Hi, we lease handling equipment to chip-packaging plants, and several of them want a small self-driving cart that takes lead-frame magazines from one bonding machine to the next. So: a low AGV with a magazine trolley riding on its deck. We'd build about 200 a year. I need the works cost under €9,000 each, tooling included. Ours get moved from site to site and knocked about, and our own technicians must be able to change a wheel or the battery with hand tools.

The trolley holds eight magazines, 190 x 72 x 122 mm and up to 5 kg each. The deck must take 100 kg in all, trolley included. It runs at 1 m/s for 8 hours on a charge, climbs 3 degree ramps and crosses 2 mm door sills with that load. It has to turn on the spot in a 900 mm aisle. The empty trolley gets lifted on and off by hand, without tools, so keep the deck no higher than 250 mm. It must stay put while driving. People will lean on its push handle: put that between 950 and 1,250 mm up and make it strong enough for 300 N. Vehicle and empty trolley together should stay under 80 kg, and one person must be able to push a stopped one out of the way.

These are ISO class 7 cleanrooms, so no dust, no static, and everything gets wiped with alcohol. Work to ISO 3691-4 for driverless trucks. It should dock by itself to the chargers we already have: two sprung contacts, 70 mm apart, 35 mm above the floor and standing 20 mm proud, each pushing with about 20 N.

## Design

## What the aisle, the load and the floor ask

I plan on 50 kg of vehicle and 15 kg of trolley. Eight magazines add 40 kg, so the working load on the deck is 55 kg. The drive is sized for 100 kg, which makes 150 kg moving.

On a 3 degree ramp, gaining 0.5 m/s², with 2% rolling drag:

- slope: 150 x 9.81 x sin 3° = 77 N
- acceleration: 150 x 0.5 = 75 N
- drag: 0.02 x 1,472 = 29 N

That is 181 N in all. On two wheels of 75 mm radius it is 6.8 N m each.

## Turning in 900 mm without losing grip

| Choice | Option | Result |
|---|---|---|
| Drive | One steered drive wheel in front, fixed wheels 480 mm behind | Turns about the rear axle; the bumper sweeps a circle of about 1,250 mm. Out |
| Drive | Two driven wheels fixed to the frame, four castors | With the front castors on a 2 mm sill, the middle rises 1 mm and the tyres hang. Out |
| Drive | Two driven wheels on sprung arms at mid-length, four castors | Turns about its middle and keeps its tyres down. Chosen |
| Skin | Moulded shell | A mould for a 640 x 450 mm body costs tens of thousands of euros, spread over 200 a year. Out |
| Skin | Rolled steel band with one butt weld | No shell mould, and the one seam is ground flush. Chosen |
| Battery | Lead-acid, about 30 Wh/kg | 768 Wh weighs 26 kg, and the total reaches 84 kg. Out |
| Battery | LiFePO4, 25.6 V 30 Ah | 7 kg. Chosen |

The frame stands on castors at ±160 and ±240 mm, so it does not pitch on the drive springs.

## How hard to press the tyres down

Each arm pivots 105 mm ahead of its wheel, and a coil spring pushes down on its tail, 177 mm behind the pivot. The spring gives 1.9 N/mm x 51 mm = 97 N, which is 97 x 177 / 105 = 164 N at the tyre. The weight of arm, motor, reducer and wheel brings that to about 190 N.

More is not better. Two tyres at 250 N would lift the 490 N vehicle off its castors. At 190 N each the castors keep 110 N.

The wheel rises 8.5 mm and drops 10 mm before rubber buffers meet the floor pan. Past the front buffer, a steel neck inside the spring stops the arm before it reaches the electronics tray.

## Getting the motors between the wheels

From the arm's inner face to the vehicle's middle there are 108 mm. A 200 W servo motor with brake and encoder is 137 mm long, so it cannot lie across. It lies lengthwise on a right-angle 20:1 reducer.

- **Torque:** 11.5 N m rated at the wheel against 6.8 needed.
- **Speed:** 3,000 / 20 = 150 rpm, or 1.18 m/s on a 150 mm tyre, against 1 m/s.
- **Axle:** it runs in two 6004 bearings in the arm, so the reducer's output carries only torque. At the 34 N m peak, the 11 mm core left beside the keyway of its 14 mm stub sees about 130 MPa; quenched and tempered 42CrMo4 yields in shear at about 430.
- **Castors:** (1,472 − 380) / 4 = 273 N each under a centred load, against a rating of 80 kg.

## Stacking everything under a low deck

The pan lies 24 mm above the floor. The tray's underside is at 122 mm, above the swinging arms, and the deck's top is at 225 mm. The safety controller is 114 mm tall and does not fit between tray and deck, so it stands on the pan beside the battery.

The deck is 4.76 mm stainless, since the flush M6 screws need countersinks 3.45 mm deep. With 100 kg along its centre line, over the 341 mm between the rails, it sees 981 x 341 / 4 / 2,417 = 35 MPa, and 304 yields at about 205.

## Holding the trolley down

Castor brakes alone do not stop it tipping off. Two short chains run from the trolley's base to a bar just above the deck, and a toggle clamp presses the bar down through a spring. The spring gives 63 N/mm x 6.5 mm = 409 N. With the chains leaning 27 degrees, that is 230 N in each. The spring evens out small differences between trolleys, and a screw in the spindle adjusts 8 mm either way, enough for a whole chain link.

## Pieces, materials, processes

| Pieces | Material | Process and what it asks |
|---|---|---|
| Pan, castor bridges, bulkhead, stays | Steel S235 | Laser, bent except for the stays, welded, powder-coated; tapped holes cut after welding |
| Frame posts and rails | Steel tube, 19 x 1.6 mm | Sawn; vents, open ends or screw holes let weld gas out |
| Shell | Steel DC01, 1.9 mm | Laser-cut flat, rolled, butt-welded; wide lug holes take up the rolling error |
| Swing arms, pivot brackets | Aluminium 6061 | Milled, for true bearing and pivot bores |
| Axles, spindle, spring caps | Alloy and free-cutting steel | Turned |
| Wheels | Aluminium hub, TPU tyre | Turned; tyre moulded onto a grooved rim |
| Tray, scanner stand | Aluminium 5052 | Laser and bend |
| Charging block | Acetal | Sawn and drilled |
| Lamp lens | PETG | Printed on its flat back |
| Deck, trolley frame and shelves | Stainless 304 | Laser, lips bent on the shelves, sawn tube, TIG, polish |

Motors, reducers, drives, castors, battery, scanner, safety controller, computer and clamp are bought. One front laser scanner both navigates and guards, which saves a second unit. The computer is fanless and the reducers are sealed, for the cleanroom.

## Cables that swing and a shell that lifts off

Motor, brake and encoder leads drop through a grommet near the arm pivots, where they move least. Everything in the shell has a plug or clip-on contacts. The stop buttons' contacts sit in one piece with the button, so an unplugged stop opens its circuit.

The order of assembly is welded frame, castors, drive modules, charging block and scanner, safety controller, loaded tray, battery, shell, deck, hold-down bar and clamp, trolley. For service, with the trolley off and the clamp open, since its grip covers one of them, eight deck screws open the way to the battery and its strap. Ten more, with the plugs and clip-on contacts undone, free the shell; then, with the vehicle propped up, one M8 screw lets a wheel slide off sideways through the open well in the pan.

## Check against the brief

| Target | Verdict |
|---|---|
| 100 kg on the deck | Met with the load centred, for castors, drive torque and deck sheet; a trolley laden only in front is to be tested for tipping in a hard stop. At rest even its foremost magazines, 178 mm ahead of the middle, lie inside the front castors' 240 - 25 = 215 mm |
| Eight magazines | Met: four bays on each of two shelves, at least 106 mm clear for a 72 mm magazine |
| 1 m/s | Met: 1.18 m/s at the motors' 3,000 rpm |
| 3 degree ramp | Torque met. Grip to be tested: it needs friction of 181 / 380 = 0.48, and more with a tyre in a hollow. If it slips, it must start more gently: a steady climb needs 106 / 380 = 0.28 |
| 2 mm sill | To be tested. From standstill the 64 mm castors need about 200 N, a friction of 0.53; if that is not there, they must grow |
| 900 mm aisle | Met for size: 810 mm over the bumper's corners. Missed for the turn itself: the scanner's shortest field ends 365 + 150 = 515 mm from the middle, the wall stands at 450, and the vehicle stops. It needs a third, shorter field for turning, and a scanner that has one |
| Deck at most 250 mm | Met: 225 mm |
| Handle height and 300 N | Met for height and the frame's strength: bar at 1,081 mm; 150 x 267 / 967 = 41 MPa in each post, and at most 40,000 / 454 = 88 MPa where a side rail meets it, of 205. Not shown for the hold-down: it takes (300 x 0.856 - 147 x 0.21) / 0.21 = 1,076 N, about 610 N a chain, to be set against the ratings of chain and quick links. Missed for the footing, which tips at 127 N, see below |
| 8 hours | Missed with an aged pack, to be tested with a new one: 90 W x 8 h = 720 Wh, of 768 Wh new but only 614 Wh at 80%; it takes a 40 Ah pack, 1,024 Wh new and 819 Wh at 80%, about 2.3 kg heavier and with room for it still to be found |
| Under 80 kg | Met by estimate, 65 kg; the larger pack makes it 67.3 kg, which leaves 12.7 kg for the feet, rear bumper and hand release |
| Trolley held, off without tools | Met by layout: hand clamp and finger-tight links; holding to be tested |
| Pushed away by one person | To be tested with charge in the pack: the release button, 182 mm above the floor, must be held in while pushing. Missed with a flat pack: the brakes also need a spring-return hand release that works without current, with the trolley on or off |
| Class 7, static, alcohol | To be tested; dissipative tyres and mats and a floor brush serve it |
| Existing chargers | Contacts fit: 50 mm wide at 70 mm centres, 7 mm inside the shell's end. Docking by itself is to be tested, with the contacts sprung and moved out for the rear bumper |
| ISO 3691-4 | Missed at the rear, where nothing detects a person yet, see below; the rest is to be assessed |
| Wheel and battery by hand tools | Met: hex keys undo every screw on the way |
| Moved and knocked about | To be tested; the side stop button stands 28 mm proud and needs a guard collar |
| €9,000 | Not costed; parts, labour and tooling at 200 a year must be summed before release. The rolled shell, printed lens and single scanner serve it |

Two of these misses need more words. Nothing looks behind, so the vehicle backs only onto its charger, at a watched 0.15 m/s. A leg can still be caught there, so a touch-sensitive bumper must run across the rear, and round its corners, which swing out in every turn, and stop the drives. The charging contacts must move out by its thickness, on springs a little stiffer than the charger's 20 N: they lie only 7 mm behind its face and a stop takes 14 mm, so they have to give way with it. And the handle is stronger than the footing: with the wheels braked and the trolley empty, a forward push of about 65 x 9.81 x 0.215 / 1.08 = 127 N tips the lot. Feet must swing out just above the floor whenever it stands, more than 300 x 1.08 / 638 = 0.51 m ahead of the middle and as far behind, since after backing the castors trail the other way and a pull of 127 N tips it too. Light springs must push them out, so that they yield to a shin. How far they reach to the sides, how they clear the charger, and an interlock with the drives are to be worked out. The model that follows has none of the changes asked for here, and without them it must not be released.

design.py (build123d, millimetres) builds the pieces and their assembly, and ends with product, the parts list, where each made piece names the folder of its shop programs. Its other words: bodies: what moves as one, the first standing still; joins: how the copies of a body hold; joints: a tree, each at 0 in the pose drawn; stops: copies that meet at the end of a range; loops: pins that close a linkage; couples: gears, screws, belts and cables; followers: pushed along until they touch; rolls: how it runs on the floor; springs: their two ends; cables: drawn only; order: each copy with the way it comes from, and how far; show: about six seconds of the product at work; along: threaded on before the wire is fixed; carries: the load of its use; yearly: how many are made in a year; spec: the ratings, loads, sizes and flows of such a product; drives: what moves each axis; tools: tool points with their payload; unit: two parts of one bought reducer or screw. Part 1 of 3:

FILE: design.py
"""Cleanroom transport AGV with its magazine trolley. x runs across, the scanner looks toward +y, the lamp end is at -y."""

from math import asin, atan2, cos, degrees, radians, sin, sqrt, tan

from build123d import *


BOTH = (1, -1)
ON_FLOOR = (Align.CENTER, Align.CENTER, Align.MIN)
HANGING = (Align.CENTER, Align.CENTER, Align.MAX)

# Stock
THIN, COPPER_T, SHELL_T, TRAY_T, PLATE, THICK, BAR_T, HEAVY = 1.21, 1.52, 1.9, 2.28, 3.04, 4.76, 6.35, 7.94
TUBE, TUBE_R, TUBE_WALL, FRAME_WALL, VENT = 19.05, 2, 1.2, 1.6, 3
CLEAR = {3: 3.4, 4: 4.5, 5: 5.5, 6: 6.6, 8: 9}
PITCH = {3: 0.5, 4: 0.7, 5: 0.8, 6: 1, 8: 1.25, 12: 1.75, 22: 1}

# Body
BODY_W, BODY_L, DECK_Z, SKIRT_Z, CORNER_R = 450, 640, 225, 30, 30
BOW_ANGLE = 7.5
BOW_LAND = 3  # a short flat between each corner and the bow
BOW_R = CORNER_R + (BODY_W / 2 - CORNER_R - BOW_LAND * cos(radians(BOW_ANGLE))) / sin(radians(BOW_ANGLE))
FRAME_TOP = DECK_Z - THICK
SHELL_TOP = FRAME_TOP - 1
SCAN_Z, SCAN_SLOT, SCAN_SLOT_Y = 145, 16, 160
VENT_Y, VENT_Z, VENT_L, VENT_W, VENT_PITCH, VENT_COUNT = 67, 94, 125, 3, 12, 5
NOTCH_W, NOTCH_Z, NOTCH_SLOPE = 160, 43, 3
SOCKET_Y, SOCKET_Z, SOCKET_CUT, SOCKET_SCREWS = -137, 178, (16, 9), 26
SEAM_Y = SCAN_SLOT_Y  # butt weld in the right side, ground flush
KEY_X, KEY_Z, KEY_SIZE, KEY_T, KEY_CAP = 176, 184, 26, 1.5, 19  # flush keys at the lamp end: start on the left, stop on the right

# Lamp
WINDOW = [(80, 177), (88, 210), (100, 212), (100, 214)]
WINDOW_LOW = 170
LENS_W, LENS_Z0, LENS_Z1, LENS_BACK, LENS_FLOOR = 224, 164, 218, -307, 4
LAMP_Z, STUD_X, STUD_L, STUD_FOOT, COAT = 188, 100, 16, 5.5, 0.07
LED_COUNT, LED_PITCH, LED_Z, LED_RISE, LED_LEADS, LED_HOLE = 12, 13.5, 178, 7, 2.54, 0.9
LED_SPOTS = [(LED_PITCH * (k := i - (LED_COUNT - 1) / 2), LED_Z + LED_RISE * (2 * k / (LED_COUNT - 1)) ** 2) for i in range(LED_COUNT)]
BOARD_T, LAMP_BOARD, LAMP_PLUG = 1.6, (222, 36), (0, 7)

# Controls on the front and the right side
PANEL_HOLE, PANEL_KEYWAY, BARREL, BARREL_L = 22.3, (3.2, 12.95), 22, 24  # IEC 60947-5-1 mounting hole
TAIL_D, TAIL_L, TAIL_GROOVE = 16, 6, 0.6  # start, reset, release and main switch: the contacts clip onto this end of the barrel once the shell is on, and stay with the harness
STOP_BODY, M12, M12_L, STOP_PLUG = 15, 12, 8, (15, 32)  # the three stops hold their contacts inside the barrel, behind an M12 plug to IEC 61076-2-101: unplugged, both channels are open
CONTACTS, SWITCH_BODY = (40, 30, 48), (48, 48, 60)  # width, height, depth behind the panel's face
SIDE_CONTROLS = {"stop": (-235, 165), "switch": (-158, 150), "reset": (28, 182), "release": (72, 182), "antenna": (195, 186)}
FRONT_STOP, EYE_X, EYE_Z = (-108, 180), 60, 100
SCREEN_Y, SCREEN_Z, SCREEN_CUT, SCREEN_SCREWS, SCREEN_BEZEL = -55, 166, (104, 66), (116, 56), 4
BUMPER_W, BUMPER_Z, BUMPER_H, BUMPER_T = 390, 56, 25, 45  # it spans the bow, and gives 17 before the front stop button is met; a stop from the watched creep of 0.15 m/s takes 14
BUMPER_HOLE, BUMPER_PLUG_X, BUMPER_PLUG = 12, 52, (8, 24)

# Chassis
PAN_Z, PAN_HALF, WING_X, WING_Y, SPINE_X, PAN_FRONT, PAN_REAR, LIP_H, LIP_Y = 24, 221, 212, 179, 99, 305, -310, 20, 166
FLOOR = PAN_Z + PLATE
WELL_X, WELL_L, WELL_R = 155, 160, 25  # open to the side: with the shell off, a wheel slides off its axle
CASTOR_X, CASTOR_Y, CASTOR_H, CASTOR_D, CASTOR_W, TRAIL, CASTOR_HOLES, CASTOR_PLATE = 160, 240, 85, 64, 24, 25, (60, 48), 3
BRIDGE_W, BRIDGE_Y0, BRIDGE_Y1, BRIDGE_R = 104, 172, 276, 8
BRIDGE_TOP = CASTOR_H + BAR_T
RAIL_X, CROSS_Y, POST_Y, DECK_SCREW_Y = 180, 272, -196, 240
RAIL_Z = FRAME_TOP - TUBE / 2
DECK_SCREWS = [(s * RAIL_X, k * DECK_SCREW_Y) for s in BOTH for k in (-1, 0, 1)] + [(0, s * CROSS_Y) for s in BOTH]
RIVET_NUT, DECK_SINK = 9, 13.5
BULKHEAD_Y, BULKHEAD_W, BULKHEAD_LIP, TRAY_POST = -56, 160, 22, 95
BRUSH_Y, BRUSH_SCREWS = 40, 40
WELD_NUT = {5: (10, 4, 7), 6: (11, 5, 8), 8: (14, 6.5, 10.5)}  # DIN 929: flats, height, hole in the sheet
LUG_W, LUG_H, LUG_REACH, LUG_TIP, LUG_HOLE, LUG_WASHER = 22, 40, 18, 9, 9, (15, 1.2)  # the wide holes take up 2 of the rolled shell's error each way
STAY_W, STAY_L, STAY_TIP, TRAY_STAY_TIP = 20, 42, 11, 9
SIDE_STAYS, END_STAY_X, LOW_LUG_X = {1: (-130, 135), -1: (-170, 135)}, 138, 86
SADDLE, SADDLE_WALL, SADDLE_Z = (17, 12, 20), 1.5, 192

# Drive module; lengths along the axle count from the middle of the vehicle
WHEEL_D, WHEEL_W, WHEEL_X, RIM_D, TYRE_CROWN, TYRE_EDGE = 150, 40, 180, 138, 0.6, 2
RIM_GROOVE_D, RIM_GROOVE_W = 136, 8  # keys the tyre to the rim
AXLE_Z = WHEEL_D / 2
RATIO = 20
# The frame stands on its four castors. Each drive wheel trails on a swing arm, whose spring presses it down with 190 N at any load: both together lift less than
# the empty vehicle weighs, and locked tyres brake too softly to lift the rear castors under the laden trolley
PIVOT_Y, PIVOT_Z = 105, 56
MID_POST_Y, FRONT_POST_Y = -95, BRIDGE_Y0 - TUBE / 2  # the front post is welded to the leg of the castor bridge; a third stands beside each pivot
ARM_IN, ARM_STEP, ARM_OUT, BOSS, BOSS_R, ARM_FILLET, NOSE_Y = 108, 120, 152, 66, 8, 8, 166
BEAM_TOP, KEEL, KEEL_Y, ARM_TAIL_Y, ARM_TAIL_T = 10, 31, 46, -90, 12  # the beam's faces, over and under the axle; the tail carries the spring
ARM_X = (ARM_STEP + ARM_OUT) / 2
BUFFER, BUFFER_T, BUFFER_LEVERS = (28, 16), 12, (52, -44)  # ahead of the pivot and behind it; they meet the pan
BUFFER_Z = AXLE_Z - KEEL - BUFFER_T
BUMP, DROOP = [round(degrees(atan2(BUFFER_Z - FLOOR, abs(lever) + BUFFER[1] / 2)), 1) for lever in BUFFER_LEVERS]  # the wheel rises 8.5 and drops 10
COIL_Y, COIL_WIRE, COIL_D, COIL_L, COIL_FREE, COIL_TURNS = -72, 2.5, 30, 70, 121, 10  # 1.9 N/mm, 98 N; a turn of the nut on its rod is 4 N at the tyre
SEAT_FLANGE, SEAT_T, SEAT_SPIGOT, SEAT_PILOT, SEAT_HOLE, SEAT_BORE, ROD_L = 31, 3, (24.5, 6), (21.8, 8), 22, 17, 150
COIL_Z = AXLE_Z + ARM_TAIL_T / 2 + SEAT_T
NECK_D, NECK_L = 16, 47  # the spring cap's neck is the hard stop behind the front buffer, and keeps the arm off the tray
FLANGE, PILOT, PILOT_H, BOLT_CIRCLE, MOTOR_SHAFT = 60, 50, 3, 70, 14  # 60 mm servo flange
FLANGE_HOLES = [(a * BOLT_CIRCLE / sqrt(8), b * BOLT_CIRCLE / sqrt(8)) for a in BOTH for b in BOTH]
SINK_D, SINK_DEPTH = 10, 22
BEARING_BORE, BEARING_D, BEARING_W, INNER_RING, BEARING_X, SHOULDER_D = 20, 42, 12, 27, (117, 137), 37  # 6004-2RS
BEARING_END = BEARING_X[1] + BEARING_W
BORE_GROOVE_D, BORE_GROOVE_W, BORE_GROOVE_X = 44.5, 1.85, 115  # DIN 472, 42
AXLE_GROOVE_D, AXLE_GROOVE_W = 19, 1.3  # DIN 471, 20
AXLE_START, STUB_END, AXLE_END, COLLAR_D, STUB_D, JOURNAL_D, SEAT_D, AXLE_TAP = 82, 112, 179.5, 25, 13.98, 20.01, 19.97, 20
STUB_KEY, WHEEL_KEY = (5, 20, 96, 3), (6, 20, 166, 3.5)  # DIN 6885 A: width, length, middle, depth in the shaft
HUB_IN, HUB_OUT, HUB_BOSS, HUB_RECESS, HUB_KEYWAY, HUB_HOLE, HUB_CIRCLE, HUB_HOLES = 153, 180, 40, 124, 12.8, 24, 82, 6
SPACER_D, CAP_D, EDGE = 25, 32, 0.5
MOTOR_X, MOTOR_Y, MOTOR_L, BRAKE_L, ENCODER_L, MOTOR_FLANGE, GEAR_BOX = 70, 85, 80, 33, 24, 7, 62
HUB_SCREW = (10, -11)  # clamp screw of the reducer's input hub
MOTOR_PLUGS = {"motor": (33, 135), "brake": (24, 176), "encoder": (16, 204), "speed": (8, 204)}  # the encoder has a second outlet, for the safety relay
PIN_D, PIN_HOLE, BUSH_SEAT, BUSH_D, BUSH_BORE, BUSH_L, BUSH_FLANGE, BUSH_LIP = 11.97, 12, 14, 14.05, 12.08, 12, 20, 1.5
CLIP_D, CLIP_T, CLIP_GROOVE, PIN_TIP = 10, 1.2, 1.3, 2.5  # DIN 6799, 10
BRACKET_W, BRACKET_L, BRACKET_H, BRACKET_BASE, BRACKET_BEVEL = 57.15, 44.45, 44, 12.7, 3
BRACKET_GAP = ARM_OUT - ARM_STEP + 2 * BUSH_LIP + 0.5
BRACKET_SCREWS, DOWEL, DOWEL_Y, DOWEL_L = (26, 26), 6, 14, 12
CLIP_X = BRACKET_W / 2 + 0.25

# Battery and charging
BATTERY, BATTERY_Y = (184, 200, 146), -157
PAD, PAD_X, PAD_T, PAD_GAP = (50, 36), 62, 6, 4  # foam, squeezed by a third
BATTERY_PORTS = {"plus": (34, 72), "minus": (8, 72), "charge plus": (-35, -78), "charge minus": (35, -78), "data": (60, 72), "release": (68, 48)}
STRAP_Y, STRAP_W, STRAP_X, STRAP_TIP, STRAP_SCREWS = -140, 40, 94, 118, (218, 22)
STOP_Y, STOP_W, STOP_H, STOP_FOOT = -258, 140, 25, 22
BLOCK, BLOCK_SCREW_X, INSERT_D, INSERT_L = (150, 22.225, 12.7), 68, 5, 8
CONTACT_X, CONTACT_W, CONTACT_SCREWS, CONTACT_DROP = 35, 50, 26, 10
BLOCK_Y = PAN_REAR + BLOCK[1] / 2

# Scanner
SCANNER_Y, SCANNER_W, SCANNER_H, SCANNER_BASE, SCANNER_PLANE, SCANNER_SCREWS = 272, 80, 95, 52, 67, (40, 40)
STAND_X, STAND_L, STAND_TIP, STAND_SCREWS = 34, 60, 60, (102, 40)
STAND_H = SCAN_Z - SCANNER_PLANE - FLOOR

# Electrics tray
TRAY_Z = FLOOR + TRAY_POST
TRAY_TOP = TRAY_Z + TRAY_T
TRAY_X, TRAY_Y0, TRAY_Y1, TRAY_LIP = 156, -52, 196, 15
TRAY_STAY_X = 141
TRAY_FRONT_SCREWS, TRAY_REAR_SCREWS = [(s * TRAY_STAY_X, FRONT_POST_Y) for s in BOTH], [(s * 58, -42) for s in BOTH]
GROMMET_Y, GROMMET_CUT, GROMMET_WALL = 88, (100, 28), 2
DRIVE_X, DRIVE_Y, DRIVE, DRIVE_SCREWS, EAR_T, PLUG_H = 94, 135, (62, 96, 28), 107, 3, 8
DRIVE_PORTS = {name: (0, -40 + 13 * k) for k, name in enumerate(("power", "safety", "logic", "motor", "encoder", "bus in", "bus out"))}
COMPUTER_Y, COMPUTER, COMPUTER_SCREWS = 152, (96, 76, 34), (107, 56)
COMPUTER_PORTS = {name: (-40 + 16 * k, -28) for k, name in enumerate(("service", "power", "scanner", "screen", "antenna", "bus"))}
DIN_X0, DIN_L, DIN_Y, DIN_W, DIN_H, DIN_SCREWS = -150, 204, 15, 35, 7.5, 100  # EN 60715 top-hat rail; its screws lie inboard of the left swing arm
DIN_X = DIN_X0 + DIN_L / 2
DIN_SHOULDER, DIN_NOSE, DIN_PAD, DIN_GAP, END_STOP = 44, 45, (14, 3), 0.3, (6, 48, 28)  # DIN 43880 cases
DIN_SIZES = {"Brake block": (6, 72, 46), "Logic fuse": (9, 72, 57), "Converter": (53, 90, 55), "Precharge resistor": (12, 90, 58), "Contactor": (45, 90, 62),
             "Plus block": (16, 100, 46), "Minus block": (16, 100, 46), "Main fuse": (27, 107, 70)}  # width, length, height over the rail
DIN_ROW = sum(size[0] + DIN_GAP for size in DIN_SIZES.values()) - DIN_GAP
DIN_AT = {name: DIN_X - DIN_ROW / 2 + sum(size[0] + DIN_GAP for size in list(DIN_SIZES.values())[:k]) + DIN_SIZES[name][0] / 2 for k, name in enumerate(DIN_SIZES)}
RELAY_X, RELAY_Y, RELAY_SIZE, RELAY_RAIL, RELAY_SCREWS = -168, -137.5, (45, 97, 114), 60, 30  # too tall for the tray: it stands on the pan, beside the battery
BOARD_X, BOARD_Y, BOARD, BOARD_SCREWS, STANDOFF_H, STANDOFF_D = 108, 10, (110, 80), (100, 70), 10, 4.2
BOARD_Z = TRAY_Z + STANDOFF_H
BOARD_PORTS = {"power": (-38, -33), "battery": (-20, -33), "lamp": (-2, -33), "relay": (16, -33), "start": (34, -33),
               "computer": (-30, 33), "drives": (-10, 33), "left eye": (10, 33), "right eye": (30, 33)}
CLINCH = {3: (4.2, 6.3, 1.5), 4: (5.4, 7.9, 2)}  # hole in the sheet, diameter, height

# Trolley
POST, POST_WALL, POST_R, POST_X, POST_SPAN, POST_Z = 25.4, 1.4, 2.5, 135, 240, 330
SHELF_Z, GUARD, BAY = (502, 814), 68, 118
HANDLE_Z = 1100
POST_SCREW_Z = 752  # a screw on the outer face of each post, for a dust cover
SLEEVE, SLEEVE_WALL, SLEEVE_R, SLEEVE_Z, SLEEVE_L, BASE_Z, BOLT_Z = 31.75, 2.9, 4.5, 332, 50, 353, 372
PLUG, PLUG_L, STEM, STEM_CORE, STEM_TAP = 22.225, 50, 12, 10.3, 23  # takes the castor's stem and the sleeve screw
DISC_D, DISC_T, DISC_EDGE, DISC_HUB, DISC_HUB_H, DISC_HOLE = 100, 12, 4, 46, 14, 25.9
DIVIDER_W, SHELF_LIP, MAT_T, MAT_R = 18, 15, 2, 3
SHELF_X, SHELF_Y = POST_X - TUBE / 2, POST_SPAN - TUBE / 2
MAT = (2 * POST_X - POST - 2, 2 * SHELF_Y - 1)
TROLLEY_WHEEL, TROLLEY_TREAD, TROLLEY_TRAIL = 75, 25, 32
TROLLEY_SWIVEL = (-20, 35, -25, 40)
BRAKE_SHOE = (14, 12)
MAGAZINE, MAGAZINE_Y, MAGAZINE_X = (190, 72, 122), 178, (-27, -15)
GATE_GROOVE, GATE_INSET = (4, 1), 12  # the magazine's end gates slide on in these

# Tie-down
CLAMP_Y, CLAMP_SCREWS, CLAMP_FOOT = -145, (36, 44), 3
TIE_X, TIE_W, TIE_HOLE, GUIDE_X, GUIDE_PIN = 95, 32, 9, 70, (8, 40)
TAB_X, TAB_W, TAB_HOLE, TAB_DROP = 130.5, 16, 8, 8  # a tab on each side rail and on each end of the tie bar; it passes the quick link's gap of 3.5
CHAIN_WIRE, CHAIN_LINK, CHAIN_LINKS, QUICK_LINK, QUICK_NUT = 2.5, (14, 5), 3, (21, 7), (5, 8)  # DIN 5685-A chain between two quick links: inside length and width
TAB_REACH = TAB_DROP + TAB_HOLE / 2 + sqrt(QUICK_LINK[1] ** 2 - PLATE**2) / 2  # from a tab's foot to the centre of the bow that bears in it
CHAIN_SPAN = CHAIN_LINKS * CHAIN_LINK[0] + 2 * QUICK_LINK[0] - QUICK_LINK[1]
CHAIN_LEAN = degrees(asin((TAB_X - TIE_X) / CHAIN_SPAN))
# The tie bar hangs where the chains leave it, about 12 over the deck, on two guide pins. The clamp's sprung spindle presses it down with a screw,
# which is set to the chains, 8 in or out, and locked: that spans one whole link
TIE_TOP = BASE_Z - TUBE / 2 - 2 * TAB_REACH - CHAIN_SPAN * cos(radians(CHAIN_LEAN))
TIE_Z = TIE_TOP - HEAVY
PRESSURE_L, PRESSURE_OUT, HEX_HEAD, THIN_NUT = 30, 12, (13, 5.3), 4  # ISO 4017 M8, ISO 4035 M8
SPINDLE_Z = TIE_TOP + HEX_HEAD[1] + PRESSURE_OUT
WIRE, SPRING_D, SPRING_L, SPRING_FREE, SPRING_COILS = 4, 28, 30, 36.5, 3  # 63 N/mm: 230 N in each chain, and 160 to 300 on a trolley that is 2 out
SPINDLE_D, SPIGOT_D, SPINDLE_SEAT, SPINDLE_TAP, SPINDLE_OUT, SPINDLE_IN = 12, 19, 3, 27, 5, 3
RETAINER_H, RETAINER_BORE = 16, 12.2
SPINDLE_CLIP = SPINDLE_SEAT + SPRING_L + RETAINER_H + SPINDLE_OUT
RETAINER_Z = SPINDLE_Z + SPINDLE_SEAT + SPRING_L
ARM_PIN, KNEE_PIN, LINK_PIN, BASE_PIN = (27, 12), (17, 32), (-5, 28.8), (-27, 28)  # clamp pins (y, z); the link's pin lies 1.2 past centre
GRIP, GRIP_Y, GRIP_Z = (42, 54, 22), -140, 46


def grid(size, x=0, y=0):
    """The four corners of a hole pattern."""
    return [(x + a * size[0] / 2, y + b * size[1] / 2) for a in BOTH for b in BOTH]


def on_side(y, z, side=1):
    """A place on the shell's flat side, z pointing out."""
    return Plane((side * BODY_W / 2, y, z), x_dir=(0, side, 0), z_dir=(side, 0, 0)).location


def on_bow(x, z):
    """A place on the shell's bowed front, z pointing out."""
    rise = sqrt(BOW_R**2 - x**2)
    return Plane((x, BODY_L / 2 - BOW_R + rise, z), x_dir=(-rise, x, 0), z_dir=(x, rise, 0)).location


def on_stern(x, z):
    """A place on the shell's bowed lamp end, z pointing out."""
    return Rot(0, 0, 180) * on_bow(-x, z)


def lug_place(wall):
    """The screw of a lug that stands at this place of the wall: z up, x pointing at the wall."""
    return Plane((wall * Pos(0, 0, -SHELL_T - LUG_REACH)).position, x_dir=wall.z_axis.direction, z_dir=(0, 0, 1)).location


PANEL = {name: on_side(*at) for name, at in SIDE_CONTROLS.items()} | {
    "front stop": on_bow(*FRONT_STOP), "right eye": on_bow(EYE_X, EYE_Z), "left eye": on_bow(-EYE_X, EYE_Z), "stop key": on_stern(KEY_X, KEY_Z), "start": on_stern(-KEY_X, KEY_Z)}
STOP_NAMES = ("stop", "front stop", "stop key")
SCREEN_AT, SOCKET_AT, BUMPER_AT = on_side(SCREEN_Y, SCREEN_Z), on_side(SOCKET_Y, SOCKET_Z, -1), on_bow(BUMPER_PLUG_X, BUMPER_Z)
STAY_Z = FRAME_TOP - TUBE
HIGH_LUGS = [lug_place(on_side(y, STAY_Z, s)) for s in BOTH for y in SIDE_STAYS[s]] + [lug_place(end(s * END_STAY_X, STAY_Z)) for end in (on_bow, on_stern) for s in BOTH]
LOW_LUGS = [lug_place(on_bow(s * LOW_LUG_X, FLOOR)) for s in BOTH]
SHELL_NUTS = [SCREEN_AT * Pos(*at) for at in grid(SCREEN_SCREWS)] + [SOCKET_AT * Pos(s * SOCKET_SCREWS / 2, 0) for s in BOTH]
BRACKET_HOLES = [at for s in BOTH for at in grid(BRACKET_SCREWS, s * ARM_X, PIVOT_Y)]
DOWEL_HOLES = [(s * ARM_X, PIVOT_Y + k * DOWEL_Y) for s in BOTH for k in BOTH]
COILS = [(s * ARM_X, COIL_Y) for s in BOTH]
STRAP_HOLES, STAND_HOLES = grid(STRAP_SCREWS, 0, STRAP_Y), grid(STAND_SCREWS, 0, SCANNER_Y)
BLOCK_HOLES, BRUSH_HOLES = [(s * BLOCK_SCREW_X, BLOCK_Y) for s in BOTH], [(s * BRUSH_SCREWS / 2, BRUSH_Y) for s in BOTH]
RELAY_HOLES = [(RELAY_X, RELAY_Y + s * RELAY_SCREWS / 2) for s in BOTH]
PAN_NUTS = STRAP_HOLES + STAND_HOLES + BLOCK_HOLES + RELAY_HOLES + [(p.position.X, p.position.Y) for p in LOW_LUGS]
CONTACT_HOLES = [(s * CONTACT_X + k * CONTACT_SCREWS / 2, 0) for s in BOTH for k in BOTH]
UNIT_HOLES = [(s * DRIVE_X, DRIVE_Y + k * DRIVE_SCREWS / 2) for s in BOTH for k in BOTH] + grid(COMPUTER_SCREWS, 0, COMPUTER_Y)
DIN_HOLES = [(DIN_X + s * DIN_SCREWS / 2, DIN_Y) for s in BOTH]
BOARD_HOLES, CLAMP_HOLES = grid(BOARD_SCREWS[::-1], BOARD_X, BOARD_Y), grid(CLAMP_SCREWS, 0, CLAMP_Y)
GUIDE_HOLES = [(s * GUIDE_X, 0) for s in BOTH]


# Sketches that several pieces share

def plan(inset=0):
    """The body from above: straight sides, round corners and bowed ends."""
    a = radians(BOW_ANGLE)
    bow, corner = BOW_R - inset, CORNER_R - inset
    bow_end = Vector(bow * sin(a), BODY_L / 2 - BOW_R + bow * cos(a))
    land_end = bow_end + Vector(cos(a), -sin(a)) * BOW_LAND
    side_end = land_end + Vector(1 - sin(a), -cos(a)) * corner
    with BuildSketch() as sketch:
        with BuildLine():
            RadiusArc((-bow_end.X, bow_end.Y), bow_end, bow)
            for s in BOTH:
                Line((s * bow_end.X, bow_end.Y), (s * land_end.X, land_end.Y))
                RadiusArc((s * land_end.X, land_end.Y), (s * side_end.X, side_end.Y), s * corner)
            mirror(about=Plane.XZ)
            for s in BOTH:
                Line((s * side_end.X, side_end.Y), (s * side_end.X, -side_end.Y))
        make_face()
    return sketch.sketch


def strip(plane, t, *points, inside=None):
    """The section of a bent sheet through the given points of its middle; the inside radius is one thickness, unless given."""
    with BuildSketch(plane) as sketch:
        with BuildLine():
            FilletPolyline(*points, radius=(inside or t) + t / 2)
        trace(line_width=t)
    return sketch.sketch


def hat(t, half, height, tip):
    """A top-hat section: legs at half, the crown's upper face at height, feet out to tip."""
    return strip(Plane.XZ, t, (-tip, t / 2), (-half, t / 2), (-half, height - t / 2), (half, height - t / 2), (half, t / 2), (tip, t / 2))


def half_section(*points):
    """(radius, z) points of a turned piece."""
    with BuildSketch(Plane.XZ) as sketch:
        with BuildLine():
            Polyline(*points, close=True)
        make_face()
    return sketch.sketch


def box_section(size, wall, radius):
    with BuildSketch() as sketch:
        RectangleRounded(size, size, radius)
        RectangleRounded(size - 2 * wall, size - 2 * wall, radius - wall, mode=Mode.SUBTRACT)
    return sketch.sketch


def lamp_window(y):
    with BuildSketch(Plane.XZ.offset(-y)) as sketch:
        with BuildLine():
            Polyline(*WINDOW, *[(-x, z) for x, z in reversed(WINDOW)])
            ThreePointArc((-WINDOW[0][0], WINDOW[0][1]), (0, WINDOW_LOW), WINDOW[0])
        make_face()
    return sketch.sketch


def rings(spots, d, plane=Plane.XY):
    """Circles for a pattern of holes."""
    with BuildSketch(plane) as sketch:
        with Locations(*spots):
            Circle(d / 2)
    return sketch.sketch


def cut_tube(length, wall, vent=None):
    """A length of the small square tube along z; a tube that welds shut at both ends has a vent on its +y face."""
    with BuildPart() as tube:
        extrude(box_section(TUBE, wall, TUBE_R), length / 2, both=True)
        if vent is not None:
            extrude(rings([(0, vent)], VENT, Plane.XZ), -TUBE, mode=Mode.SUBTRACT)
    return tube.part


# Skin

def make_shell():
    with BuildPart() as shell:
        extrude(Pos(0, 0, SKIRT_Z) * plan(), SHELL_TOP - SKIRT_Z, dir=(0, 0, 1))
        extrude(plan(SHELL_T), DECK_Z, dir=(0, 0, 1), mode=Mode.SUBTRACT)
        with Locations((0, SCAN_SLOT_Y, SCAN_Z)):
            Box(2 * BODY_W, BODY_L, SCAN_SLOT, align=(Align.CENTER, Align.MIN, Align.CENTER), mode=Mode.SUBTRACT)
        extrude(lamp_window(LENS_BACK), 20, dir=(0, -1, 0), mode=Mode.SUBTRACT)
        with BuildSketch(Plane.XZ.offset(-LENS_BACK)):  # charging notch
            Polygon((-NOTCH_W / 2 - NOTCH_SLOPE, SKIRT_Z), (NOTCH_W / 2 + NOTCH_SLOPE, SKIRT_Z), (NOTCH_W / 2, NOTCH_Z), (-NOTCH_W / 2, NOTCH_Z), align=None)
        extrude(amount=20, mode=Mode.SUBTRACT)
        with BuildSketch(Plane.YZ):  # vents
            with Locations((VENT_Y, VENT_Z)), GridLocations(0, VENT_PITCH, 1, VENT_COUNT):
                SlotOverall(VENT_L, VENT_W)
        extrude(amount=BODY_W, both=True, mode=Mode.SUBTRACT)
        with Locations(SOCKET_AT):
            Box(*SOCKET_CUT, 10, mode=Mode.SUBTRACT)
        with Locations(SCREEN_AT):
            Box(*SCREEN_CUT, 10, mode=Mode.SUBTRACT)
        for places, d in ((PANEL.values(), PANEL_HOLE), ([BUMPER_AT], BUMPER_HOLE), (SHELL_NUTS, CLINCH[3][0])):
            with Locations(*places):
                Cylinder(d / 2, 10, mode=Mode.SUBTRACT)
        with Locations(*PANEL.values()):
            Box(*PANEL_KEYWAY, 10, align=(Align.CENTER, Align.MIN, Align.CENTER), mode=Mode.SUBTRACT)
    return shell.part


def make_shell_lug():
    wall = LUG_REACH - PLATE / 2
    with BuildPart() as lug:
        extrude(strip(Plane.XZ, PLATE, (-LUG_TIP, PLATE / 2), (wall, PLATE / 2), (wall, LUG_H)), LUG_W / 2, both=True)
        extrude(rings([(0, 0)], LUG_HOLE), PLATE, mode=Mode.SUBTRACT)
    return lug.part


def make_deck():
    with BuildPart() as deck:
        extrude(plan(), THICK, dir=(0, 0, 1))
        with Locations(*[(x, y, THICK) for x, y in DECK_SCREWS]):
            CounterSinkHole(CLEAR[6] / 2, DECK_SINK / 2, counter_sink_angle=90)
        with Locations(*CLAMP_HOLES):
            Hole(WELD_NUT[6][2] / 2)
        with Locations(*GUIDE_HOLES):
            Hole(6 / 2)
    return deck.part


def make_lamp_lens():
    with BuildPart() as lens:
        extrude(plan(SHELL_T + COAT), LENS_Z1, dir=(0, 0, 1))
        with Locations((0, LENS_BACK, LENS_Z0)):
            Box(LENS_W, 20, LENS_Z1 - LENS_Z0, align=(Align.CENTER, Align.MAX, Align.MIN), mode=Mode.INTERSECT)
        extrude(lamp_window(LENS_BACK - LENS_FLOOR), 20, dir=(0, -1, 0), mode=Mode.SUBTRACT)
        back = Plane.XZ.offset(-LENS_BACK)
        extrude(rings(LED_SPOTS, 5.4, back), LENS_FLOOR, mode=Mode.SUBTRACT)
        with Locations(*[back * Pos(x, z) for x, z in LED_SPOTS]):  # room for the LEDs' flanges
            Cone(3.8, 2.7, 2, align=ON_FLOOR, mode=Mode.SUBTRACT)
        extrude(rings([(s * STUD_X, LAMP_Z) for s in BOTH], STUD_FOOT + 1, back), 20, mode=Mode.SUBTRACT)
    return lens.part


def make_lamp_board():
    with BuildPart() as board:
        with BuildSketch():
            RectangleRounded(*LAMP_BOARD, 2)
            with Locations(*[(s * STUD_X, 0) for s in BOTH]):
                Circle(4.3 / 2, mode=Mode.SUBTRACT)
            with Locations(*[(x + s * LED_LEADS / 2, z - LAMP_Z) for x, z in LED_SPOTS for s in BOTH]):
                Circle(LED_HOLE / 2, mode=Mode.SUBTRACT)
        extrude(amount=BOARD_T)
    return board.part


# Chassis weldment

def make_base_pan():
    lip = PAN_HALF - PLATE / 2
    with BuildPart() as pan:
        with BuildSketch() as flat:
            Rectangle(2 * WING_X, 2 * WING_Y)
            with Locations((0, (PAN_FRONT + PAN_REAR) / 2)):
                Rectangle(2 * SPINE_X, PAN_FRONT - PAN_REAR)
            fillet(flat.vertices().filter_by_position(Axis.X, -SPINE_X, SPINE_X), 10)
        extrude(amount=PLATE)
        extrude(strip(Plane.XZ, PLATE, (-lip, LIP_H), (-lip, PLATE / 2), (lip, PLATE / 2), (lip, LIP_H)), LIP_Y, both=True)
        with BuildSketch():
            with Locations(*[(s * PAN_HALF, 0) for s in BOTH]):
                RectangleRounded(2 * (PAN_HALF - WELL_X), WELL_L, WELL_R)
        extrude(amount=LIP_H, mode=Mode.SUBTRACT)
        for spots, d in ((BRACKET_HOLES, CLEAR[8]), (DOWEL_HOLES, DOWEL), (PAN_NUTS + BRUSH_HOLES, WELD_NUT[5][2]), (COILS, WELD_NUT[8][2])):
            extrude(rings(spots, d), PLATE, mode=Mode.SUBTRACT)
    return pan.part


def make_castor_bridge():
    leg = BRIDGE_Y0 + BAR_T / 2 - CASTOR_Y
    with BuildPart() as bridge:
        extrude(strip(Plane.YZ, BAR_T, (leg, FLOOR - CASTOR_H), (leg, BAR_T / 2), (BRIDGE_Y1 - CASTOR_Y, BAR_T / 2), inside=BRIDGE_R), BRIDGE_W / 2, both=True)
        extrude(rings(grid(CASTOR_HOLES), 6), BAR_T, mode=Mode.SUBTRACT)
    return bridge.part


def tapped_tab(length, width, tip):
    """A flat tab under z = 0 with an M5 thread on the origin, which lies tip short of its +x end."""
    with BuildPart() as tab:
        with BuildSketch() as flat:
            with Locations((tip - length / 2, 0)):
                Rectangle(length, width)
            fillet(flat.vertices().group_by(Axis.X)[-1], 3)
            Circle(5 / 2, mode=Mode.SUBTRACT)
        extrude(amount=-THICK)
    return tab.part


def make_shell_stay():
    return tapped_tab(STAY_L, STAY_W, STAY_TIP)


def make_tray_stay():
    return tapped_tab(RAIL_X - TUBE / 2 - TRAY_STAY_X + TRAY_STAY_TIP, TUBE - 2 * TUBE_R, TRAY_STAY_TIP)


def make_bulkhead():
    with BuildPart() as bulkhead:
        extrude(strip(Plane.YZ, PLATE, (PLATE / 2, 0), (PLATE / 2, TRAY_POST - PLATE / 2), (BULKHEAD_LIP, TRAY_POST - PLATE / 2)), BULKHEAD_W / 2, both=True)
        with BuildSketch(Plane.XZ):
            with Locations((0, TRAY_POST / 2)), GridLocations(BULKHEAD_W / 2 - 8, 0, 2, 1):
                RectangleRounded(48, 56, 10)
        extrude(amount=-PLATE, mode=Mode.SUBTRACT)
        with Locations(*[(x, y - BULKHEAD_Y) for x, y in TRAY_REAR_SCREWS]):
            Hole(WELD_NUT[5][2] / 2)
    return bulkhead.part


def make_battery_stop():
    with BuildPart() as stop:
        extrude(strip(Plane.YZ, PLATE, (-STOP_FOOT, PLATE / 2), (-PLATE / 2, PLATE / 2), (-PLATE / 2, STOP_H)), STOP_W / 2, both=True)
    return stop.part


CORNER_POST_L, MID_POST_L = FRAME_TOP - TUBE - BRIDGE_TOP, FRAME_TOP - TUBE - FLOOR
DECK_RAIL_L, CROSS_RAIL_L = 2 * CROSS_Y + TUBE, 2 * RAIL_X - TUBE


def make_corner_post():
    return cut_tube(CORNER_POST_L, FRAME_WALL, 0)


def make_middle_post():
    return cut_tube(MID_POST_L, FRAME_WALL, 0)


def make_deck_rail():
    with BuildPart() as rail:
        add(cut_tube(DECK_RAIL_L, FRAME_WALL))
        extrude(rings([(0, k * DECK_SCREW_Y) for k in (-1, 0, 1)], RIVET_NUT, Plane.XZ), -TUBE, mode=Mode.SUBTRACT)
    return rail.part


def make_cross_rail():
    with BuildPart() as rail:
        add(cut_tube(CROSS_RAIL_L, FRAME_WALL))
        extrude(rings([(0, 0)], RIVET_NUT, Plane.XZ), -TUBE, mode=Mode.SUBTRACT)
    return rail.part


# Drive module; z of the arm, the axle and the wheel runs outward along the axle

def arm_outline(side):
    """side is 1 for the right arm, whose x points down, and -1 for the left, whose x points up."""
    half, tail = BOSS / 2, ARM_TAIL_T / 2
    corners = [(-half, -half, BOSS_R), (-half, half, ARM_FILLET), (-KEEL, KEEL_Y, ARM_FILLET), (-KEEL, NOSE_Y, 1), (BEAM_TOP, NOSE_Y, BOSS_R), (BEAM_TOP, half, ARM_FILLET), (half, half, BOSS_R),
               (half, -half, BOSS_R), (tail, -half, ARM_FILLET), (tail, ARM_TAIL_Y, 2), (-tail, ARM_TAIL_Y, 2), (-tail, -half, ARM_FILLET)]  # height over the axle, y, radius
    with BuildSketch() as outline:
        Polygon(*[(-side * h, y) for h, y, _ in corners][::-side], align=None)
        for h, y, radius in corners:
            fillet(outline.vertices().sort_by_distance((-side * h, y, 0))[0], radius)
    return outline.sketch


def swing_arm(side):
    with BuildPart() as arm:
        extrude(Pos(0, 0, ARM_IN) * arm_outline(side), ARM_OUT - ARM_IN, dir=(0, 0, 1))
        with Locations(*[(0, s * (BOSS + NOSE_Y) / 2, ARM_STEP) for s in BOTH]):
            Box(BOSS, NOSE_Y, BOSS, align=HANGING, mode=Mode.SUBTRACT)
        for d, start, end in ((PILOT, ARM_IN, ARM_IN + PILOT_H + EDGE), (BEARING_D, ARM_IN, BEARING_END), (SHOULDER_D, ARM_IN, ARM_OUT), (BORE_GROOVE_D, BORE_GROOVE_X, BORE_GROOVE_X + BORE_GROOVE_W)):
            extrude(rings([(0, 0)], d, Plane.XY.offset(start)), end - start, mode=Mode.SUBTRACT)
        with Locations(*[(x, y, ARM_OUT) for x, y in FLANGE_HOLES]):
            CounterBoreHole(CLEAR[5] / 2, SINK_D / 2, SINK_DEPTH)
        extrude(rings([(side * (AXLE_Z - PIVOT_Z), PIVOT_Y)], BUSH_SEAT), ARM_OUT, mode=Mode.SUBTRACT)
        extrude(rings([(COIL_Y, ARM_X)], SEAT_HOLE, Plane.YZ), ARM_TAIL_T, both=True, mode=Mode.SUBTRACT)
        mouths = {(PILOT, ARM_IN), (BEARING_D, ARM_IN + PILOT_H + EDGE), (BUSH_SEAT, ARM_STEP), (BUSH_SEAT, ARM_OUT)}
        chamfer([e for e in arm.edges().filter_by(GeomType.CIRCLE) if (round(2 * e.radius, 2), round(e.arc_center.Z, 2)) in mouths], EDGE)
    return arm.part


def make_right_swing_arm():
    return swing_arm(1)


def make_left_swing_arm():
    return swing_arm(-1)


SEAT_PROFILE = [(SEAT_SPIGOT[0] / 2 - 1, SEAT_SPIGOT[1]), (SEAT_SPIGOT[0] / 2, SEAT_SPIGOT[1] - 1), (SEAT_SPIGOT[0] / 2, 0), (SEAT_FLANGE / 2, 0), (SEAT_FLANGE / 2, -SEAT_T)]
CAP_PROFILE = [(NECK_D / 2, NECK_L), (NECK_D / 2, SEAT_SPIGOT[1]), *SEAT_PROFILE]


def make_spring_seat():
    """Sits in the arm's tail; the spring stands on z = 0, and the wide bore swings clear of the rod."""
    foot = -SEAT_T - SEAT_PILOT[1]
    with BuildPart() as seat:
        revolve(half_section((SEAT_BORE / 2, SEAT_SPIGOT[1]), *SEAT_PROFILE, (SEAT_PILOT[0] / 2, -SEAT_T), (SEAT_PILOT[0] / 2, foot), (SEAT_BORE / 2, foot)), Axis.Z)
    return seat.part


def make_spring_cap():
    """The neck hangs inside the spring. The seat swings forward as it rises, and the rear of its rim lands on the neck's end."""
    with BuildPart() as cap:
        revolve(half_section((CLEAR[8] / 2, NECK_L), *CAP_PROFILE, (CLEAR[8] / 2, -SEAT_T)), Axis.Z)
    return cap.part


def make_suspension_spring():  # the room that the coils take when fitted
    with BuildPart() as spring:
        Cylinder(COIL_D / 2, COIL_L, align=ON_FLOOR)
        Hole(COIL_D / 2 - COIL_WIRE)
    return spring.part


def make_pivot_bracket():
    with BuildPart() as bracket:
        Box(BRACKET_W, BRACKET_L, BRACKET_H, align=ON_FLOOR)
        chamfer(bracket.edges().filter_by(Axis.X).group_by(Axis.Z)[-1], BRACKET_BEVEL)
        with Locations((0, 0, BRACKET_BASE)):
            Box(BRACKET_GAP, BRACKET_L, BRACKET_H, align=ON_FLOOR, mode=Mode.SUBTRACT)
        extrude(rings([(0, PIVOT_Z - FLOOR)], PIN_HOLE, Plane.YZ), BRACKET_W, both=True, mode=Mode.SUBTRACT)
        chamfer(bracket.edges().filter_by(GeomType.CIRCLE).sort_by(Axis.X)[-1], EDGE)  # the pin comes from this side
        extrude(rings(grid(BRACKET_SCREWS), 8), BRACKET_BASE, mode=Mode.SUBTRACT)
        extrude(rings([(0, s * DOWEL_Y) for s in BOTH], DOWEL), BRACKET_BASE, mode=Mode.SUBTRACT)
    return bracket.part


PIN_HALF = round(CLIP_X + CLIP_T + PIN_TIP, 1)


def make_pivot_pin():
    with BuildPart() as pin:
        Cylinder(PIN_D / 2, 2 * PIN_HALF)
        chamfer(pin.edges().filter_by(GeomType.CIRCLE), EDGE)
        for s in BOTH:
            revolve(half_section((CLIP_D / 2, s * CLIP_X), (PIN_D, s * CLIP_X), (PIN_D, s * (CLIP_X + CLIP_GROOVE)), (CLIP_D / 2, s * (CLIP_X + CLIP_GROOVE))), Axis.Z, mode=Mode.SUBTRACT)
    return pin.part


BUSH_PROFILE = [(BUSH_D / 2 - 0.3, BUSH_L), (BUSH_D / 2, BUSH_L - 0.8), (BUSH_D / 2, 0), (BUSH_FLANGE / 2, 0), (BUSH_FLANGE / 2, -BUSH_LIP)]


def make_pivot_bush():
    with BuildPart() as bush:
        revolve(half_section((BUSH_BORE / 2, BUSH_L), *BUSH_PROFILE, (BUSH_BORE / 2, -BUSH_LIP)), Axis.Z)
    return bush.part


def make_axle():
    collar = BEARING_X[0] + BEARING_W
    with BuildPart() as axle:
        revolve(half_section(
            (0, AXLE_START), (STUB_D / 2 - EDGE, AXLE_START), (STUB_D / 2, AXLE_START + EDGE), (STUB_D / 2, STUB_END),
            (JOURNAL_D / 2 - EDGE, STUB_END), (JOURNAL_D / 2, STUB_END + EDGE), (JOURNAL_D / 2, collar), (COLLAR_D / 2, collar),
            (COLLAR_D / 2, BEARING_X[1]), (JOURNAL_D / 2, BEARING_X[1]), (JOURNAL_D / 2, BEARING_END), (SEAT_D / 2, BEARING_END),
            (SEAT_D / 2, AXLE_END - EDGE), (SEAT_D / 2 - EDGE, AXLE_END), (0, AXLE_END)), Axis.Z)
        groove = BEARING_X[0] - AXLE_GROOVE_W
        revolve(half_section((AXLE_GROOVE_D / 2, groove), (COLLAR_D, groove), (COLLAR_D, BEARING_X[0]), (AXLE_GROOVE_D / 2, BEARING_X[0])), Axis.Z, mode=Mode.SUBTRACT)
        for d, (width, length, middle, depth) in ((MOTOR_SHAFT, STUB_KEY), (BEARING_BORE, WHEEL_KEY)):
            with BuildSketch(Plane.YZ.offset(d / 2 - depth)):
                with Locations((0, middle)):
                    SlotOverall(length, width, rotation=90)
            extrude(amount=width, mode=Mode.SUBTRACT)
        with Locations((0, 0, AXLE_END)):
            Hole(8 / 2, AXLE_TAP - 3)
            Hole(6.8 / 2, AXLE_TAP + 1)
    return axle.part


def make_wheel_spacer():
    with BuildPart() as spacer:
        Cylinder(SPACER_D / 2, HUB_IN - BEARING_END, align=ON_FLOOR)
        Hole((BEARING_BORE + 0.2) / 2)
    return spacer.part


def rim(middle):
    """The line between hub and tyre, from the inboard edge outward."""
    half = [(RIM_D / 2, WHEEL_W / 2), (RIM_D / 2, RIM_GROOVE_W / 2), (RIM_GROOVE_D / 2, RIM_GROOVE_W / 2)]
    return [(r, middle - z) for r, z in half] + [(r, middle + z) for r, z in reversed(half)]


def make_wheel_hub():
    inside, outside = WHEEL_X - WHEEL_W / 2, WHEEL_X + WHEEL_W / 2
    with BuildPart() as hub:
        revolve(half_section(
            (BEARING_BORE / 2, HUB_IN + EDGE), (BEARING_BORE / 2 + EDGE, HUB_IN), (HUB_BOSS / 2, HUB_IN), (HUB_BOSS / 2, inside), *rim(WHEEL_X),
            (HUB_RECESS / 2 + 1, outside), (HUB_RECESS / 2, outside - 1), (HUB_RECESS / 2, HUB_OUT), (BEARING_BORE / 2, HUB_OUT)), Axis.Z)
        Box(HUB_KEYWAY, WHEEL_KEY[0], outside, align=(Align.MIN, Align.CENTER, Align.MIN), mode=Mode.SUBTRACT)
        with PolarLocations(HUB_CIRCLE / 2, HUB_HOLES):
            Cylinder(HUB_HOLE / 2, outside, align=ON_FLOOR, mode=Mode.SUBTRACT)
    return hub.part


def make_tyre():
    edge = WHEEL_D / 2 - TYRE_CROWN
    with BuildPart() as tyre:
        with BuildSketch(Plane.XZ) as section:
            with BuildLine():
                Polyline((edge, -WHEEL_W / 2), *rim(0), (edge, WHEEL_W / 2))
                ThreePointArc((edge, -WHEEL_W / 2), (WHEEL_D / 2, 0), (edge, WHEEL_W / 2))
            make_face()
            fillet(section.vertices().group_by(Axis.X)[-1], TYRE_EDGE)
        revolve(axis=Axis.Z)
    return tyre.part


def make_hub_cap():
    with BuildPart() as cap:
        Cylinder(CAP_D / 2, THICK, align=ON_FLOOR)
        Hole(CLEAR[8] / 2)
    return cap.part


def make_buffer():
    with BuildPart() as buffer:
        with BuildSketch():
            RectangleRounded(*BUFFER, 3)
        extrude(amount=BUFFER_T)
    return buffer.part


# Battery, scanner and tray fittings

def make_battery_strap():
    with BuildPart() as strap:
        extrude(hat(SHELL_T, STRAP_X, BATTERY[2] + PAD_GAP + SHELL_T, STRAP_TIP), STRAP_W / 2, both=True)
        extrude(rings(grid(STRAP_SCREWS), CLEAR[6]), SHELL_T, mode=Mode.SUBTRACT)
    return strap.part


def make_battery_pad():  # drawn at its free thickness, into the battery
    with BuildPart() as pad:
        with BuildSketch():
            RectangleRounded(*PAD, 3)
        extrude(amount=PAD_T)
    return pad.part

def make_charging_block():
    with BuildPart() as block:
        Box(*BLOCK, align=ON_FLOOR)
        with Locations(*[(s * BLOCK_SCREW_X, 0) for s in BOTH]):
            Hole(CLEAR[5] / 2)
        with Locations(*[(x, y, BLOCK[2]) for x, y in CONTACT_HOLES]):
            Hole(INSERT_D / 2, INSERT_L + 2)
    return block.part


def make_charging_contact():
    nose = -BLOCK[1] / 2 - 1.5 * COPPER_T - 0.1
    with BuildPart() as contact:
        extrude(strip(Plane.YZ, COPPER_T, (8, COPPER_T / 2), (nose, COPPER_T / 2), (nose, -CONTACT_DROP)), CONTACT_W / 2, both=True)
        with GridLocations(CONTACT_SCREWS, 0, 2, 1):
            Hole(CLEAR[4] / 2)
    return contact.part


def make_scanner_stand():
    with BuildPart() as stand:
        extrude(hat(PLATE, STAND_X, STAND_H, STAND_TIP), STAND_L / 2, both=True)
        extrude(rings(grid(STAND_SCREWS), CLEAR[6]), PLATE, mode=Mode.SUBTRACT)
        extrude(rings(grid(SCANNER_SCREWS), CLEAR[4]), STAND_H, mode=Mode.SUBTRACT)
    return stand.part


def make_tray():
    lip = TRAY_X - TRAY_T / 2
    with BuildPart() as tray:
        extrude(strip(Plane.XZ.offset(-TRAY_Y1), TRAY_T, (-lip, TRAY_LIP), (-lip, TRAY_T / 2), (lip, TRAY_T / 2), (lip, TRAY_LIP)), TRAY_Y1 - TRAY_Y0, dir=(0, -1, 0))
        with BuildSketch():
            with Locations((0, GROMMET_Y)):
                SlotOverall(*GROMMET_CUT)
        extrude(amount=TRAY_T, mode=Mode.SUBTRACT)
        for spots, d in ((TRAY_FRONT_SCREWS + TRAY_REAR_SCREWS, CLEAR[6]), (UNIT_HOLES + DIN_HOLES, CLINCH[4][0]), (BOARD_HOLES, STANDOFF_D)):
            extrude(rings(spots, d), TRAY_T, mode=Mode.SUBTRACT)
    return tray.part


def make_control_board():
    with BuildPart() as board:
        with BuildSketch():
            RectangleRounded(*BOARD, 3)
            with Locations(*grid(BOARD_SCREWS)):
                Circle(3.2 / 2, mode=Mode.SUBTRACT)
        extrude(amount=BOARD_T)
    return board.part


# Trolley

SHORT_POST_L, HANDLE_POST_L = SHELF_Z[1] + GUARD + 2 - POST_Z, HANDLE_Z - POST_Z
SIDE_RAIL_L, END_RAIL_L = 2 * POST_SPAN - POST, 2 * POST_X - POST
BASE_SIDE_L, BASE_END_L = 2 * POST_SPAN - SLEEVE, 2 * POST_X - SLEEVE


def trolley_post(length):
    with BuildPart() as post:
        extrude(box_section(POST, POST_WALL, POST_R), length)
        extrude(rings([(0, BOLT_Z - POST_Z)], CLEAR[6], Plane.YZ), POST, both=True, mode=Mode.SUBTRACT)
        extrude(rings([(0, POST_SCREW_Z - POST_Z)], RIVET_NUT, Plane.YZ), POST, mode=Mode.SUBTRACT)
    return post.part


def make_short_post():
    return trolley_post(SHORT_POST_L)


def make_handle_post():
    return trolley_post(HANDLE_POST_L)


def make_post_cap():
    with BuildPart() as cap:
        with BuildSketch():
            RectangleRounded(POST, POST, POST_R)
        extrude(amount=THIN)
    return cap.part


def make_post_plug():
    with BuildPart() as plug:
        with BuildSketch():
            RectangleRounded(PLUG, PLUG, 1)
        extrude(amount=PLUG_L)
        Hole(STEM_CORE / 2)
        extrude(rings([(0, 0)], STEM), STEM_TAP, mode=Mode.SUBTRACT)
        extrude(rings([(0, BOLT_Z - POST_Z)], CLEAR[6], Plane.YZ), PLUG, both=True, mode=Mode.SUBTRACT)
    return plug.part


def make_side_rail():
    return cut_tube(SIDE_RAIL_L, TUBE_WALL, 0)


def make_end_rail():
    return cut_tube(END_RAIL_L, TUBE_WALL, 0)


def make_base_side():
    return cut_tube(BASE_SIDE_L, TUBE_WALL, BASE_SIDE_L / 4)


def make_base_end():
    return cut_tube(BASE_END_L, TUBE_WALL, 0)


def make_corner_sleeve():  # the base frame is welded in the jig of the posts
    with BuildPart() as sleeve:
        extrude(box_section(SLEEVE, SLEEVE_WALL, SLEEVE_R), SLEEVE_L)
        extrude(rings([(0, BOLT_Z - SLEEVE_Z)], CLEAR[6], Plane.YZ), SLEEVE, both=True, mode=Mode.SUBTRACT)
    return sleeve.part


def make_shelf():
    lip = SHELF_X - THIN / 2
    with BuildPart() as shelf:
        Box(END_RAIL_L - 2, 2 * SHELF_Y, THIN, align=HANGING)
        extrude(strip(Plane.XZ, THIN, (-lip, -SHELF_LIP), (-lip, -THIN / 2), (lip, -THIN / 2), (lip, -SHELF_LIP)), SIDE_RAIL_L / 2 - 1, both=True)
    return shelf.part


def make_mat():
    with BuildPart() as mat:
        with BuildSketch():
            RectangleRounded(*MAT, MAT_R)
        extrude(amount=MAT_T)
    return mat.part


def make_divider():
    """A bar from the guard rail, on a leg at the open side of the shelf."""
    out = POST_X + DIVIDER_W / 2
    with BuildPart() as divider:
        with BuildSketch() as flat:
            Polygon((-SHELF_X, GUARD), (-SHELF_X, GUARD - DIVIDER_W), (out - DIVIDER_W, GUARD - DIVIDER_W), (out - DIVIDER_W, 0), (out, 0), (out, GUARD), align=None)
            fillet([v for v in flat.vertices() if v.X > 0 and v.Y > 0], 3)
        extrude(amount=THICK)
    return divider.part


def make_bumper_disc():
    with BuildPart() as disc:
        with Locations((0, 0, DISC_HUB_H)):
            Cylinder(DISC_D / 2, DISC_T, align=ON_FLOOR)
        fillet(disc.edges().filter_by(GeomType.CIRCLE), DISC_EDGE)
        Cylinder(DISC_HUB / 2, DISC_HUB_H, align=ON_FLOOR)
        Box(DISC_HOLE, DISC_HOLE, DISC_D, mode=Mode.SUBTRACT)
        extrude(rings([(0, DISC_HUB_H / 2)], 5, Plane.XZ), -DISC_HUB, mode=Mode.SUBTRACT)  # set screw
    return disc.part


def make_chain_tab():
    with BuildPart() as tab:
        with BuildSketch():
            Rectangle(TAB_W, TAB_DROP, align=(Align.CENTER, Align.MIN))
            Circle(TAB_W / 2)
            Circle(TAB_HOLE / 2, mode=Mode.SUBTRACT)
        extrude(amount=PLATE / 2, both=True)
    return tab.part


# Tie-down

def make_tie_bar():
    with BuildPart() as bar:
        with BuildSketch():
            SlotCenterToCenter(2 * TIE_X, TIE_W)
            with Locations(*GUIDE_HOLES):
                Circle(TIE_HOLE / 2, mode=Mode.SUBTRACT)
        extrude(amount=HEAVY)
    return bar.part


SPINDLE_TOP, SPIGOT_TOP = SPINDLE_CLIP + CLIP_GROOVE + PIN_TIP, SPINDLE_SEAT + SPRING_L - SPINDLE_IN
SPINDLE_SHANK = [(SPINDLE_D / 2 - EDGE, SPINDLE_TOP), (SPINDLE_D / 2, SPINDLE_TOP - EDGE), (SPINDLE_D / 2, SPIGOT_TOP), (SPIGOT_D / 2 - EDGE, SPIGOT_TOP), (SPIGOT_D / 2, SPIGOT_TOP - EDGE),
                 (SPIGOT_D / 2, SPINDLE_SEAT), (SPRING_D / 2, SPINDLE_SEAT)]


def make_clamp_spindle():
    """The pressure screw enters at z = 0; the spigot guides the spring and ends the stroke."""
    with BuildPart() as spindle:
        revolve(half_section((0, 0), (SPRING_D / 2, 0), *SPINDLE_SHANK[::-1], (0, SPINDLE_TOP)), Axis.Z)
        revolve(half_section((CLIP_D / 2, SPINDLE_CLIP), (SPINDLE_D, SPINDLE_CLIP), (SPINDLE_D, SPINDLE_CLIP + CLIP_GROOVE), (CLIP_D / 2, SPINDLE_CLIP + CLIP_GROOVE)), Axis.Z, mode=Mode.SUBTRACT)
        for d, depth in ((8, SPINDLE_TAP), (6.8, SPINDLE_TAP + 4)):
            Cylinder(d / 2, depth, align=ON_FLOOR, mode=Mode.SUBTRACT)
    return spindle.part


def make_spring():  # the room that the coils take when fitted
    with BuildPart() as spring:
        Cylinder(SPRING_D / 2, SPRING_L, align=ON_FLOOR)
        Hole(SPRING_D / 2 - WIRE)
    return spring.part


# Standard parts

def ring(bore, outside, height):
    with BuildPart() as part:
        Cylinder(outside / 2, height, align=ON_FLOOR)
        Hole(bore / 2)
    return part.part


def hexagon(flats, z=0):
    with BuildSketch(Plane.XY.offset(z)) as sketch:
        RegularPolygon(flats / 2, 6, major_radius=False)
    return sketch.sketch


def screw(d, length, head, key):
    """head: the (radius, z) points from the shank up to the crown."""
    top = head[-1][1]
    with BuildPart() as part:
        revolve(half_section((0, -length), (0.39 * d, -length), (d / 2, 0.11 * d - length), *head, (0, top)), Axis.Z)
        extrude(hexagon(key, top), -0.4 * d, mode=Mode.SUBTRACT)
    return part.part


def cap_screw(d, length):  # ISO 4762
    head, key = {3: (5.5, 2.5), 5: (8.5, 4), 6: (10, 5), 8: (13, 6)}[d]
    return screw(d, length, [(d / 2, 0), (head / 2, 0), (head / 2, 0.9 * d), (0.45 * head, d)], key)


def button_screw(d, length):  # ISO 7380
    head, key = {3: (5.7, 2), 4: (7.6, 2.5), 5: (9.5, 3), 6: (10.5, 4), 8: (14, 5)}[d]
    return screw(d, length, [(d / 2, 0), (head / 2, 0), (head / 2, 0.08 * d), (0.45 * head, 0.25 * d), (0.35 * head, 0.44 * d), (0.25 * head, 0.55 * d)], key)


def countersunk_screw(d, length):  # ISO 10642
    return screw(d, length, [(d / 2, -0.62 * d), (1.12 * d, 0)], 2 * d / 3)


def hex_bolt(length):  # ISO 4017 M8
    with BuildPart() as part:
        Cylinder(8 / 2, length, align=HANGING)
        chamfer(part.edges().sort_by(Axis.Z)[0], 0.6)
        extrude(hexagon(HEX_HEAD[0]), HEX_HEAD[1])
    return part.part


def nut(d, flats, height, collar=0):
    with BuildPart() as part:
        extrude(hexagon(flats), height)
        if collar:
            Cylinder(0.45 * flats, height + collar, align=ON_FLOOR)
        Hole(d / 2)
    return part.part


def rod(d, length):
    with BuildPart() as part:
        Cylinder(d / 2, length, align=ON_FLOOR)
        chamfer(part.edges().filter_by(GeomType.CIRCLE), d / 10)
    return part.part


def set_screw(d, length):  # ISO 4026
    return screw(d, length, [(d / 2, -0.3), (d / 2 - 0.3, 0)], d / 2)


def weld_stud():
    """As welded: its foot has melted to the slope of the shell."""
    with BuildPart() as part:
        with Locations((0, 0, STUD_L)):
            Cylinder(4 / 2, STUD_L, align=HANGING)
        Cylinder(STUD_FOOT / 2, 2)
        split(bisect_by=Plane((0, 0, 0), z_dir=(-STUD_X, 0, BOW_R)))
    return part.part


def open_ring(bore, outside, height, gap):
    with BuildPart() as part:
        add(ring(bore, outside, height))
        Box(outside, gap, height, align=(Align.MIN, Align.CENTER, Align.MIN), mode=Mode.SUBTRACT)
    return part.part


def key(d, width, length, middle, depth):
    """A parallel key as it lies in the axle."""
    with BuildPart() as part:
        with BuildSketch(Plane.YZ.offset(d / 2 - depth)):
            with Locations((0, middle)):
                SlotOverall(length, width, rotation=90)
        extrude(amount=width)
    return part.part


def clinch_nut(d):
    shank, outside, height = CLINCH[d]
    with BuildPart() as part:
        Cylinder(outside / 2, height, align=ON_FLOOR)
        Cylinder(shank / 2, 0.9, align=HANGING)
        Hole(d / 2)
    return part.part


def weld_nut(d):
    flats, height, hole = WELD_NUT[d]
    with BuildPart() as part:
        extrude(hexagon(flats), height)
        Cylinder(hole / 2 - 0.1, 0.7, align=HANGING)
        Hole(d / 2)
    return part.part


def insert():
    with BuildPart() as part:
        Cylinder(INSERT_D / 2, INSERT_L, align=HANGING)
        Hole(4 / 2)
    return part.part


def washer_screw():
    d, t = LUG_WASHER
    return screw(5, 12 - t, [(5 / 2, 0), (d / 2, 0), (d / 2, t), (4.25, t), (4.25, t + 4.5), (3.8, t + 5)], 4)


def guide_pin():  # ISO 7379
    d, length = GUIDE_PIN
    return screw(6, 11, [(6 / 2, 0), (d / 2, 0), (d / 2, length), (6.5, length), (6.5, length + 5), (6, length + 5.5)], 4)
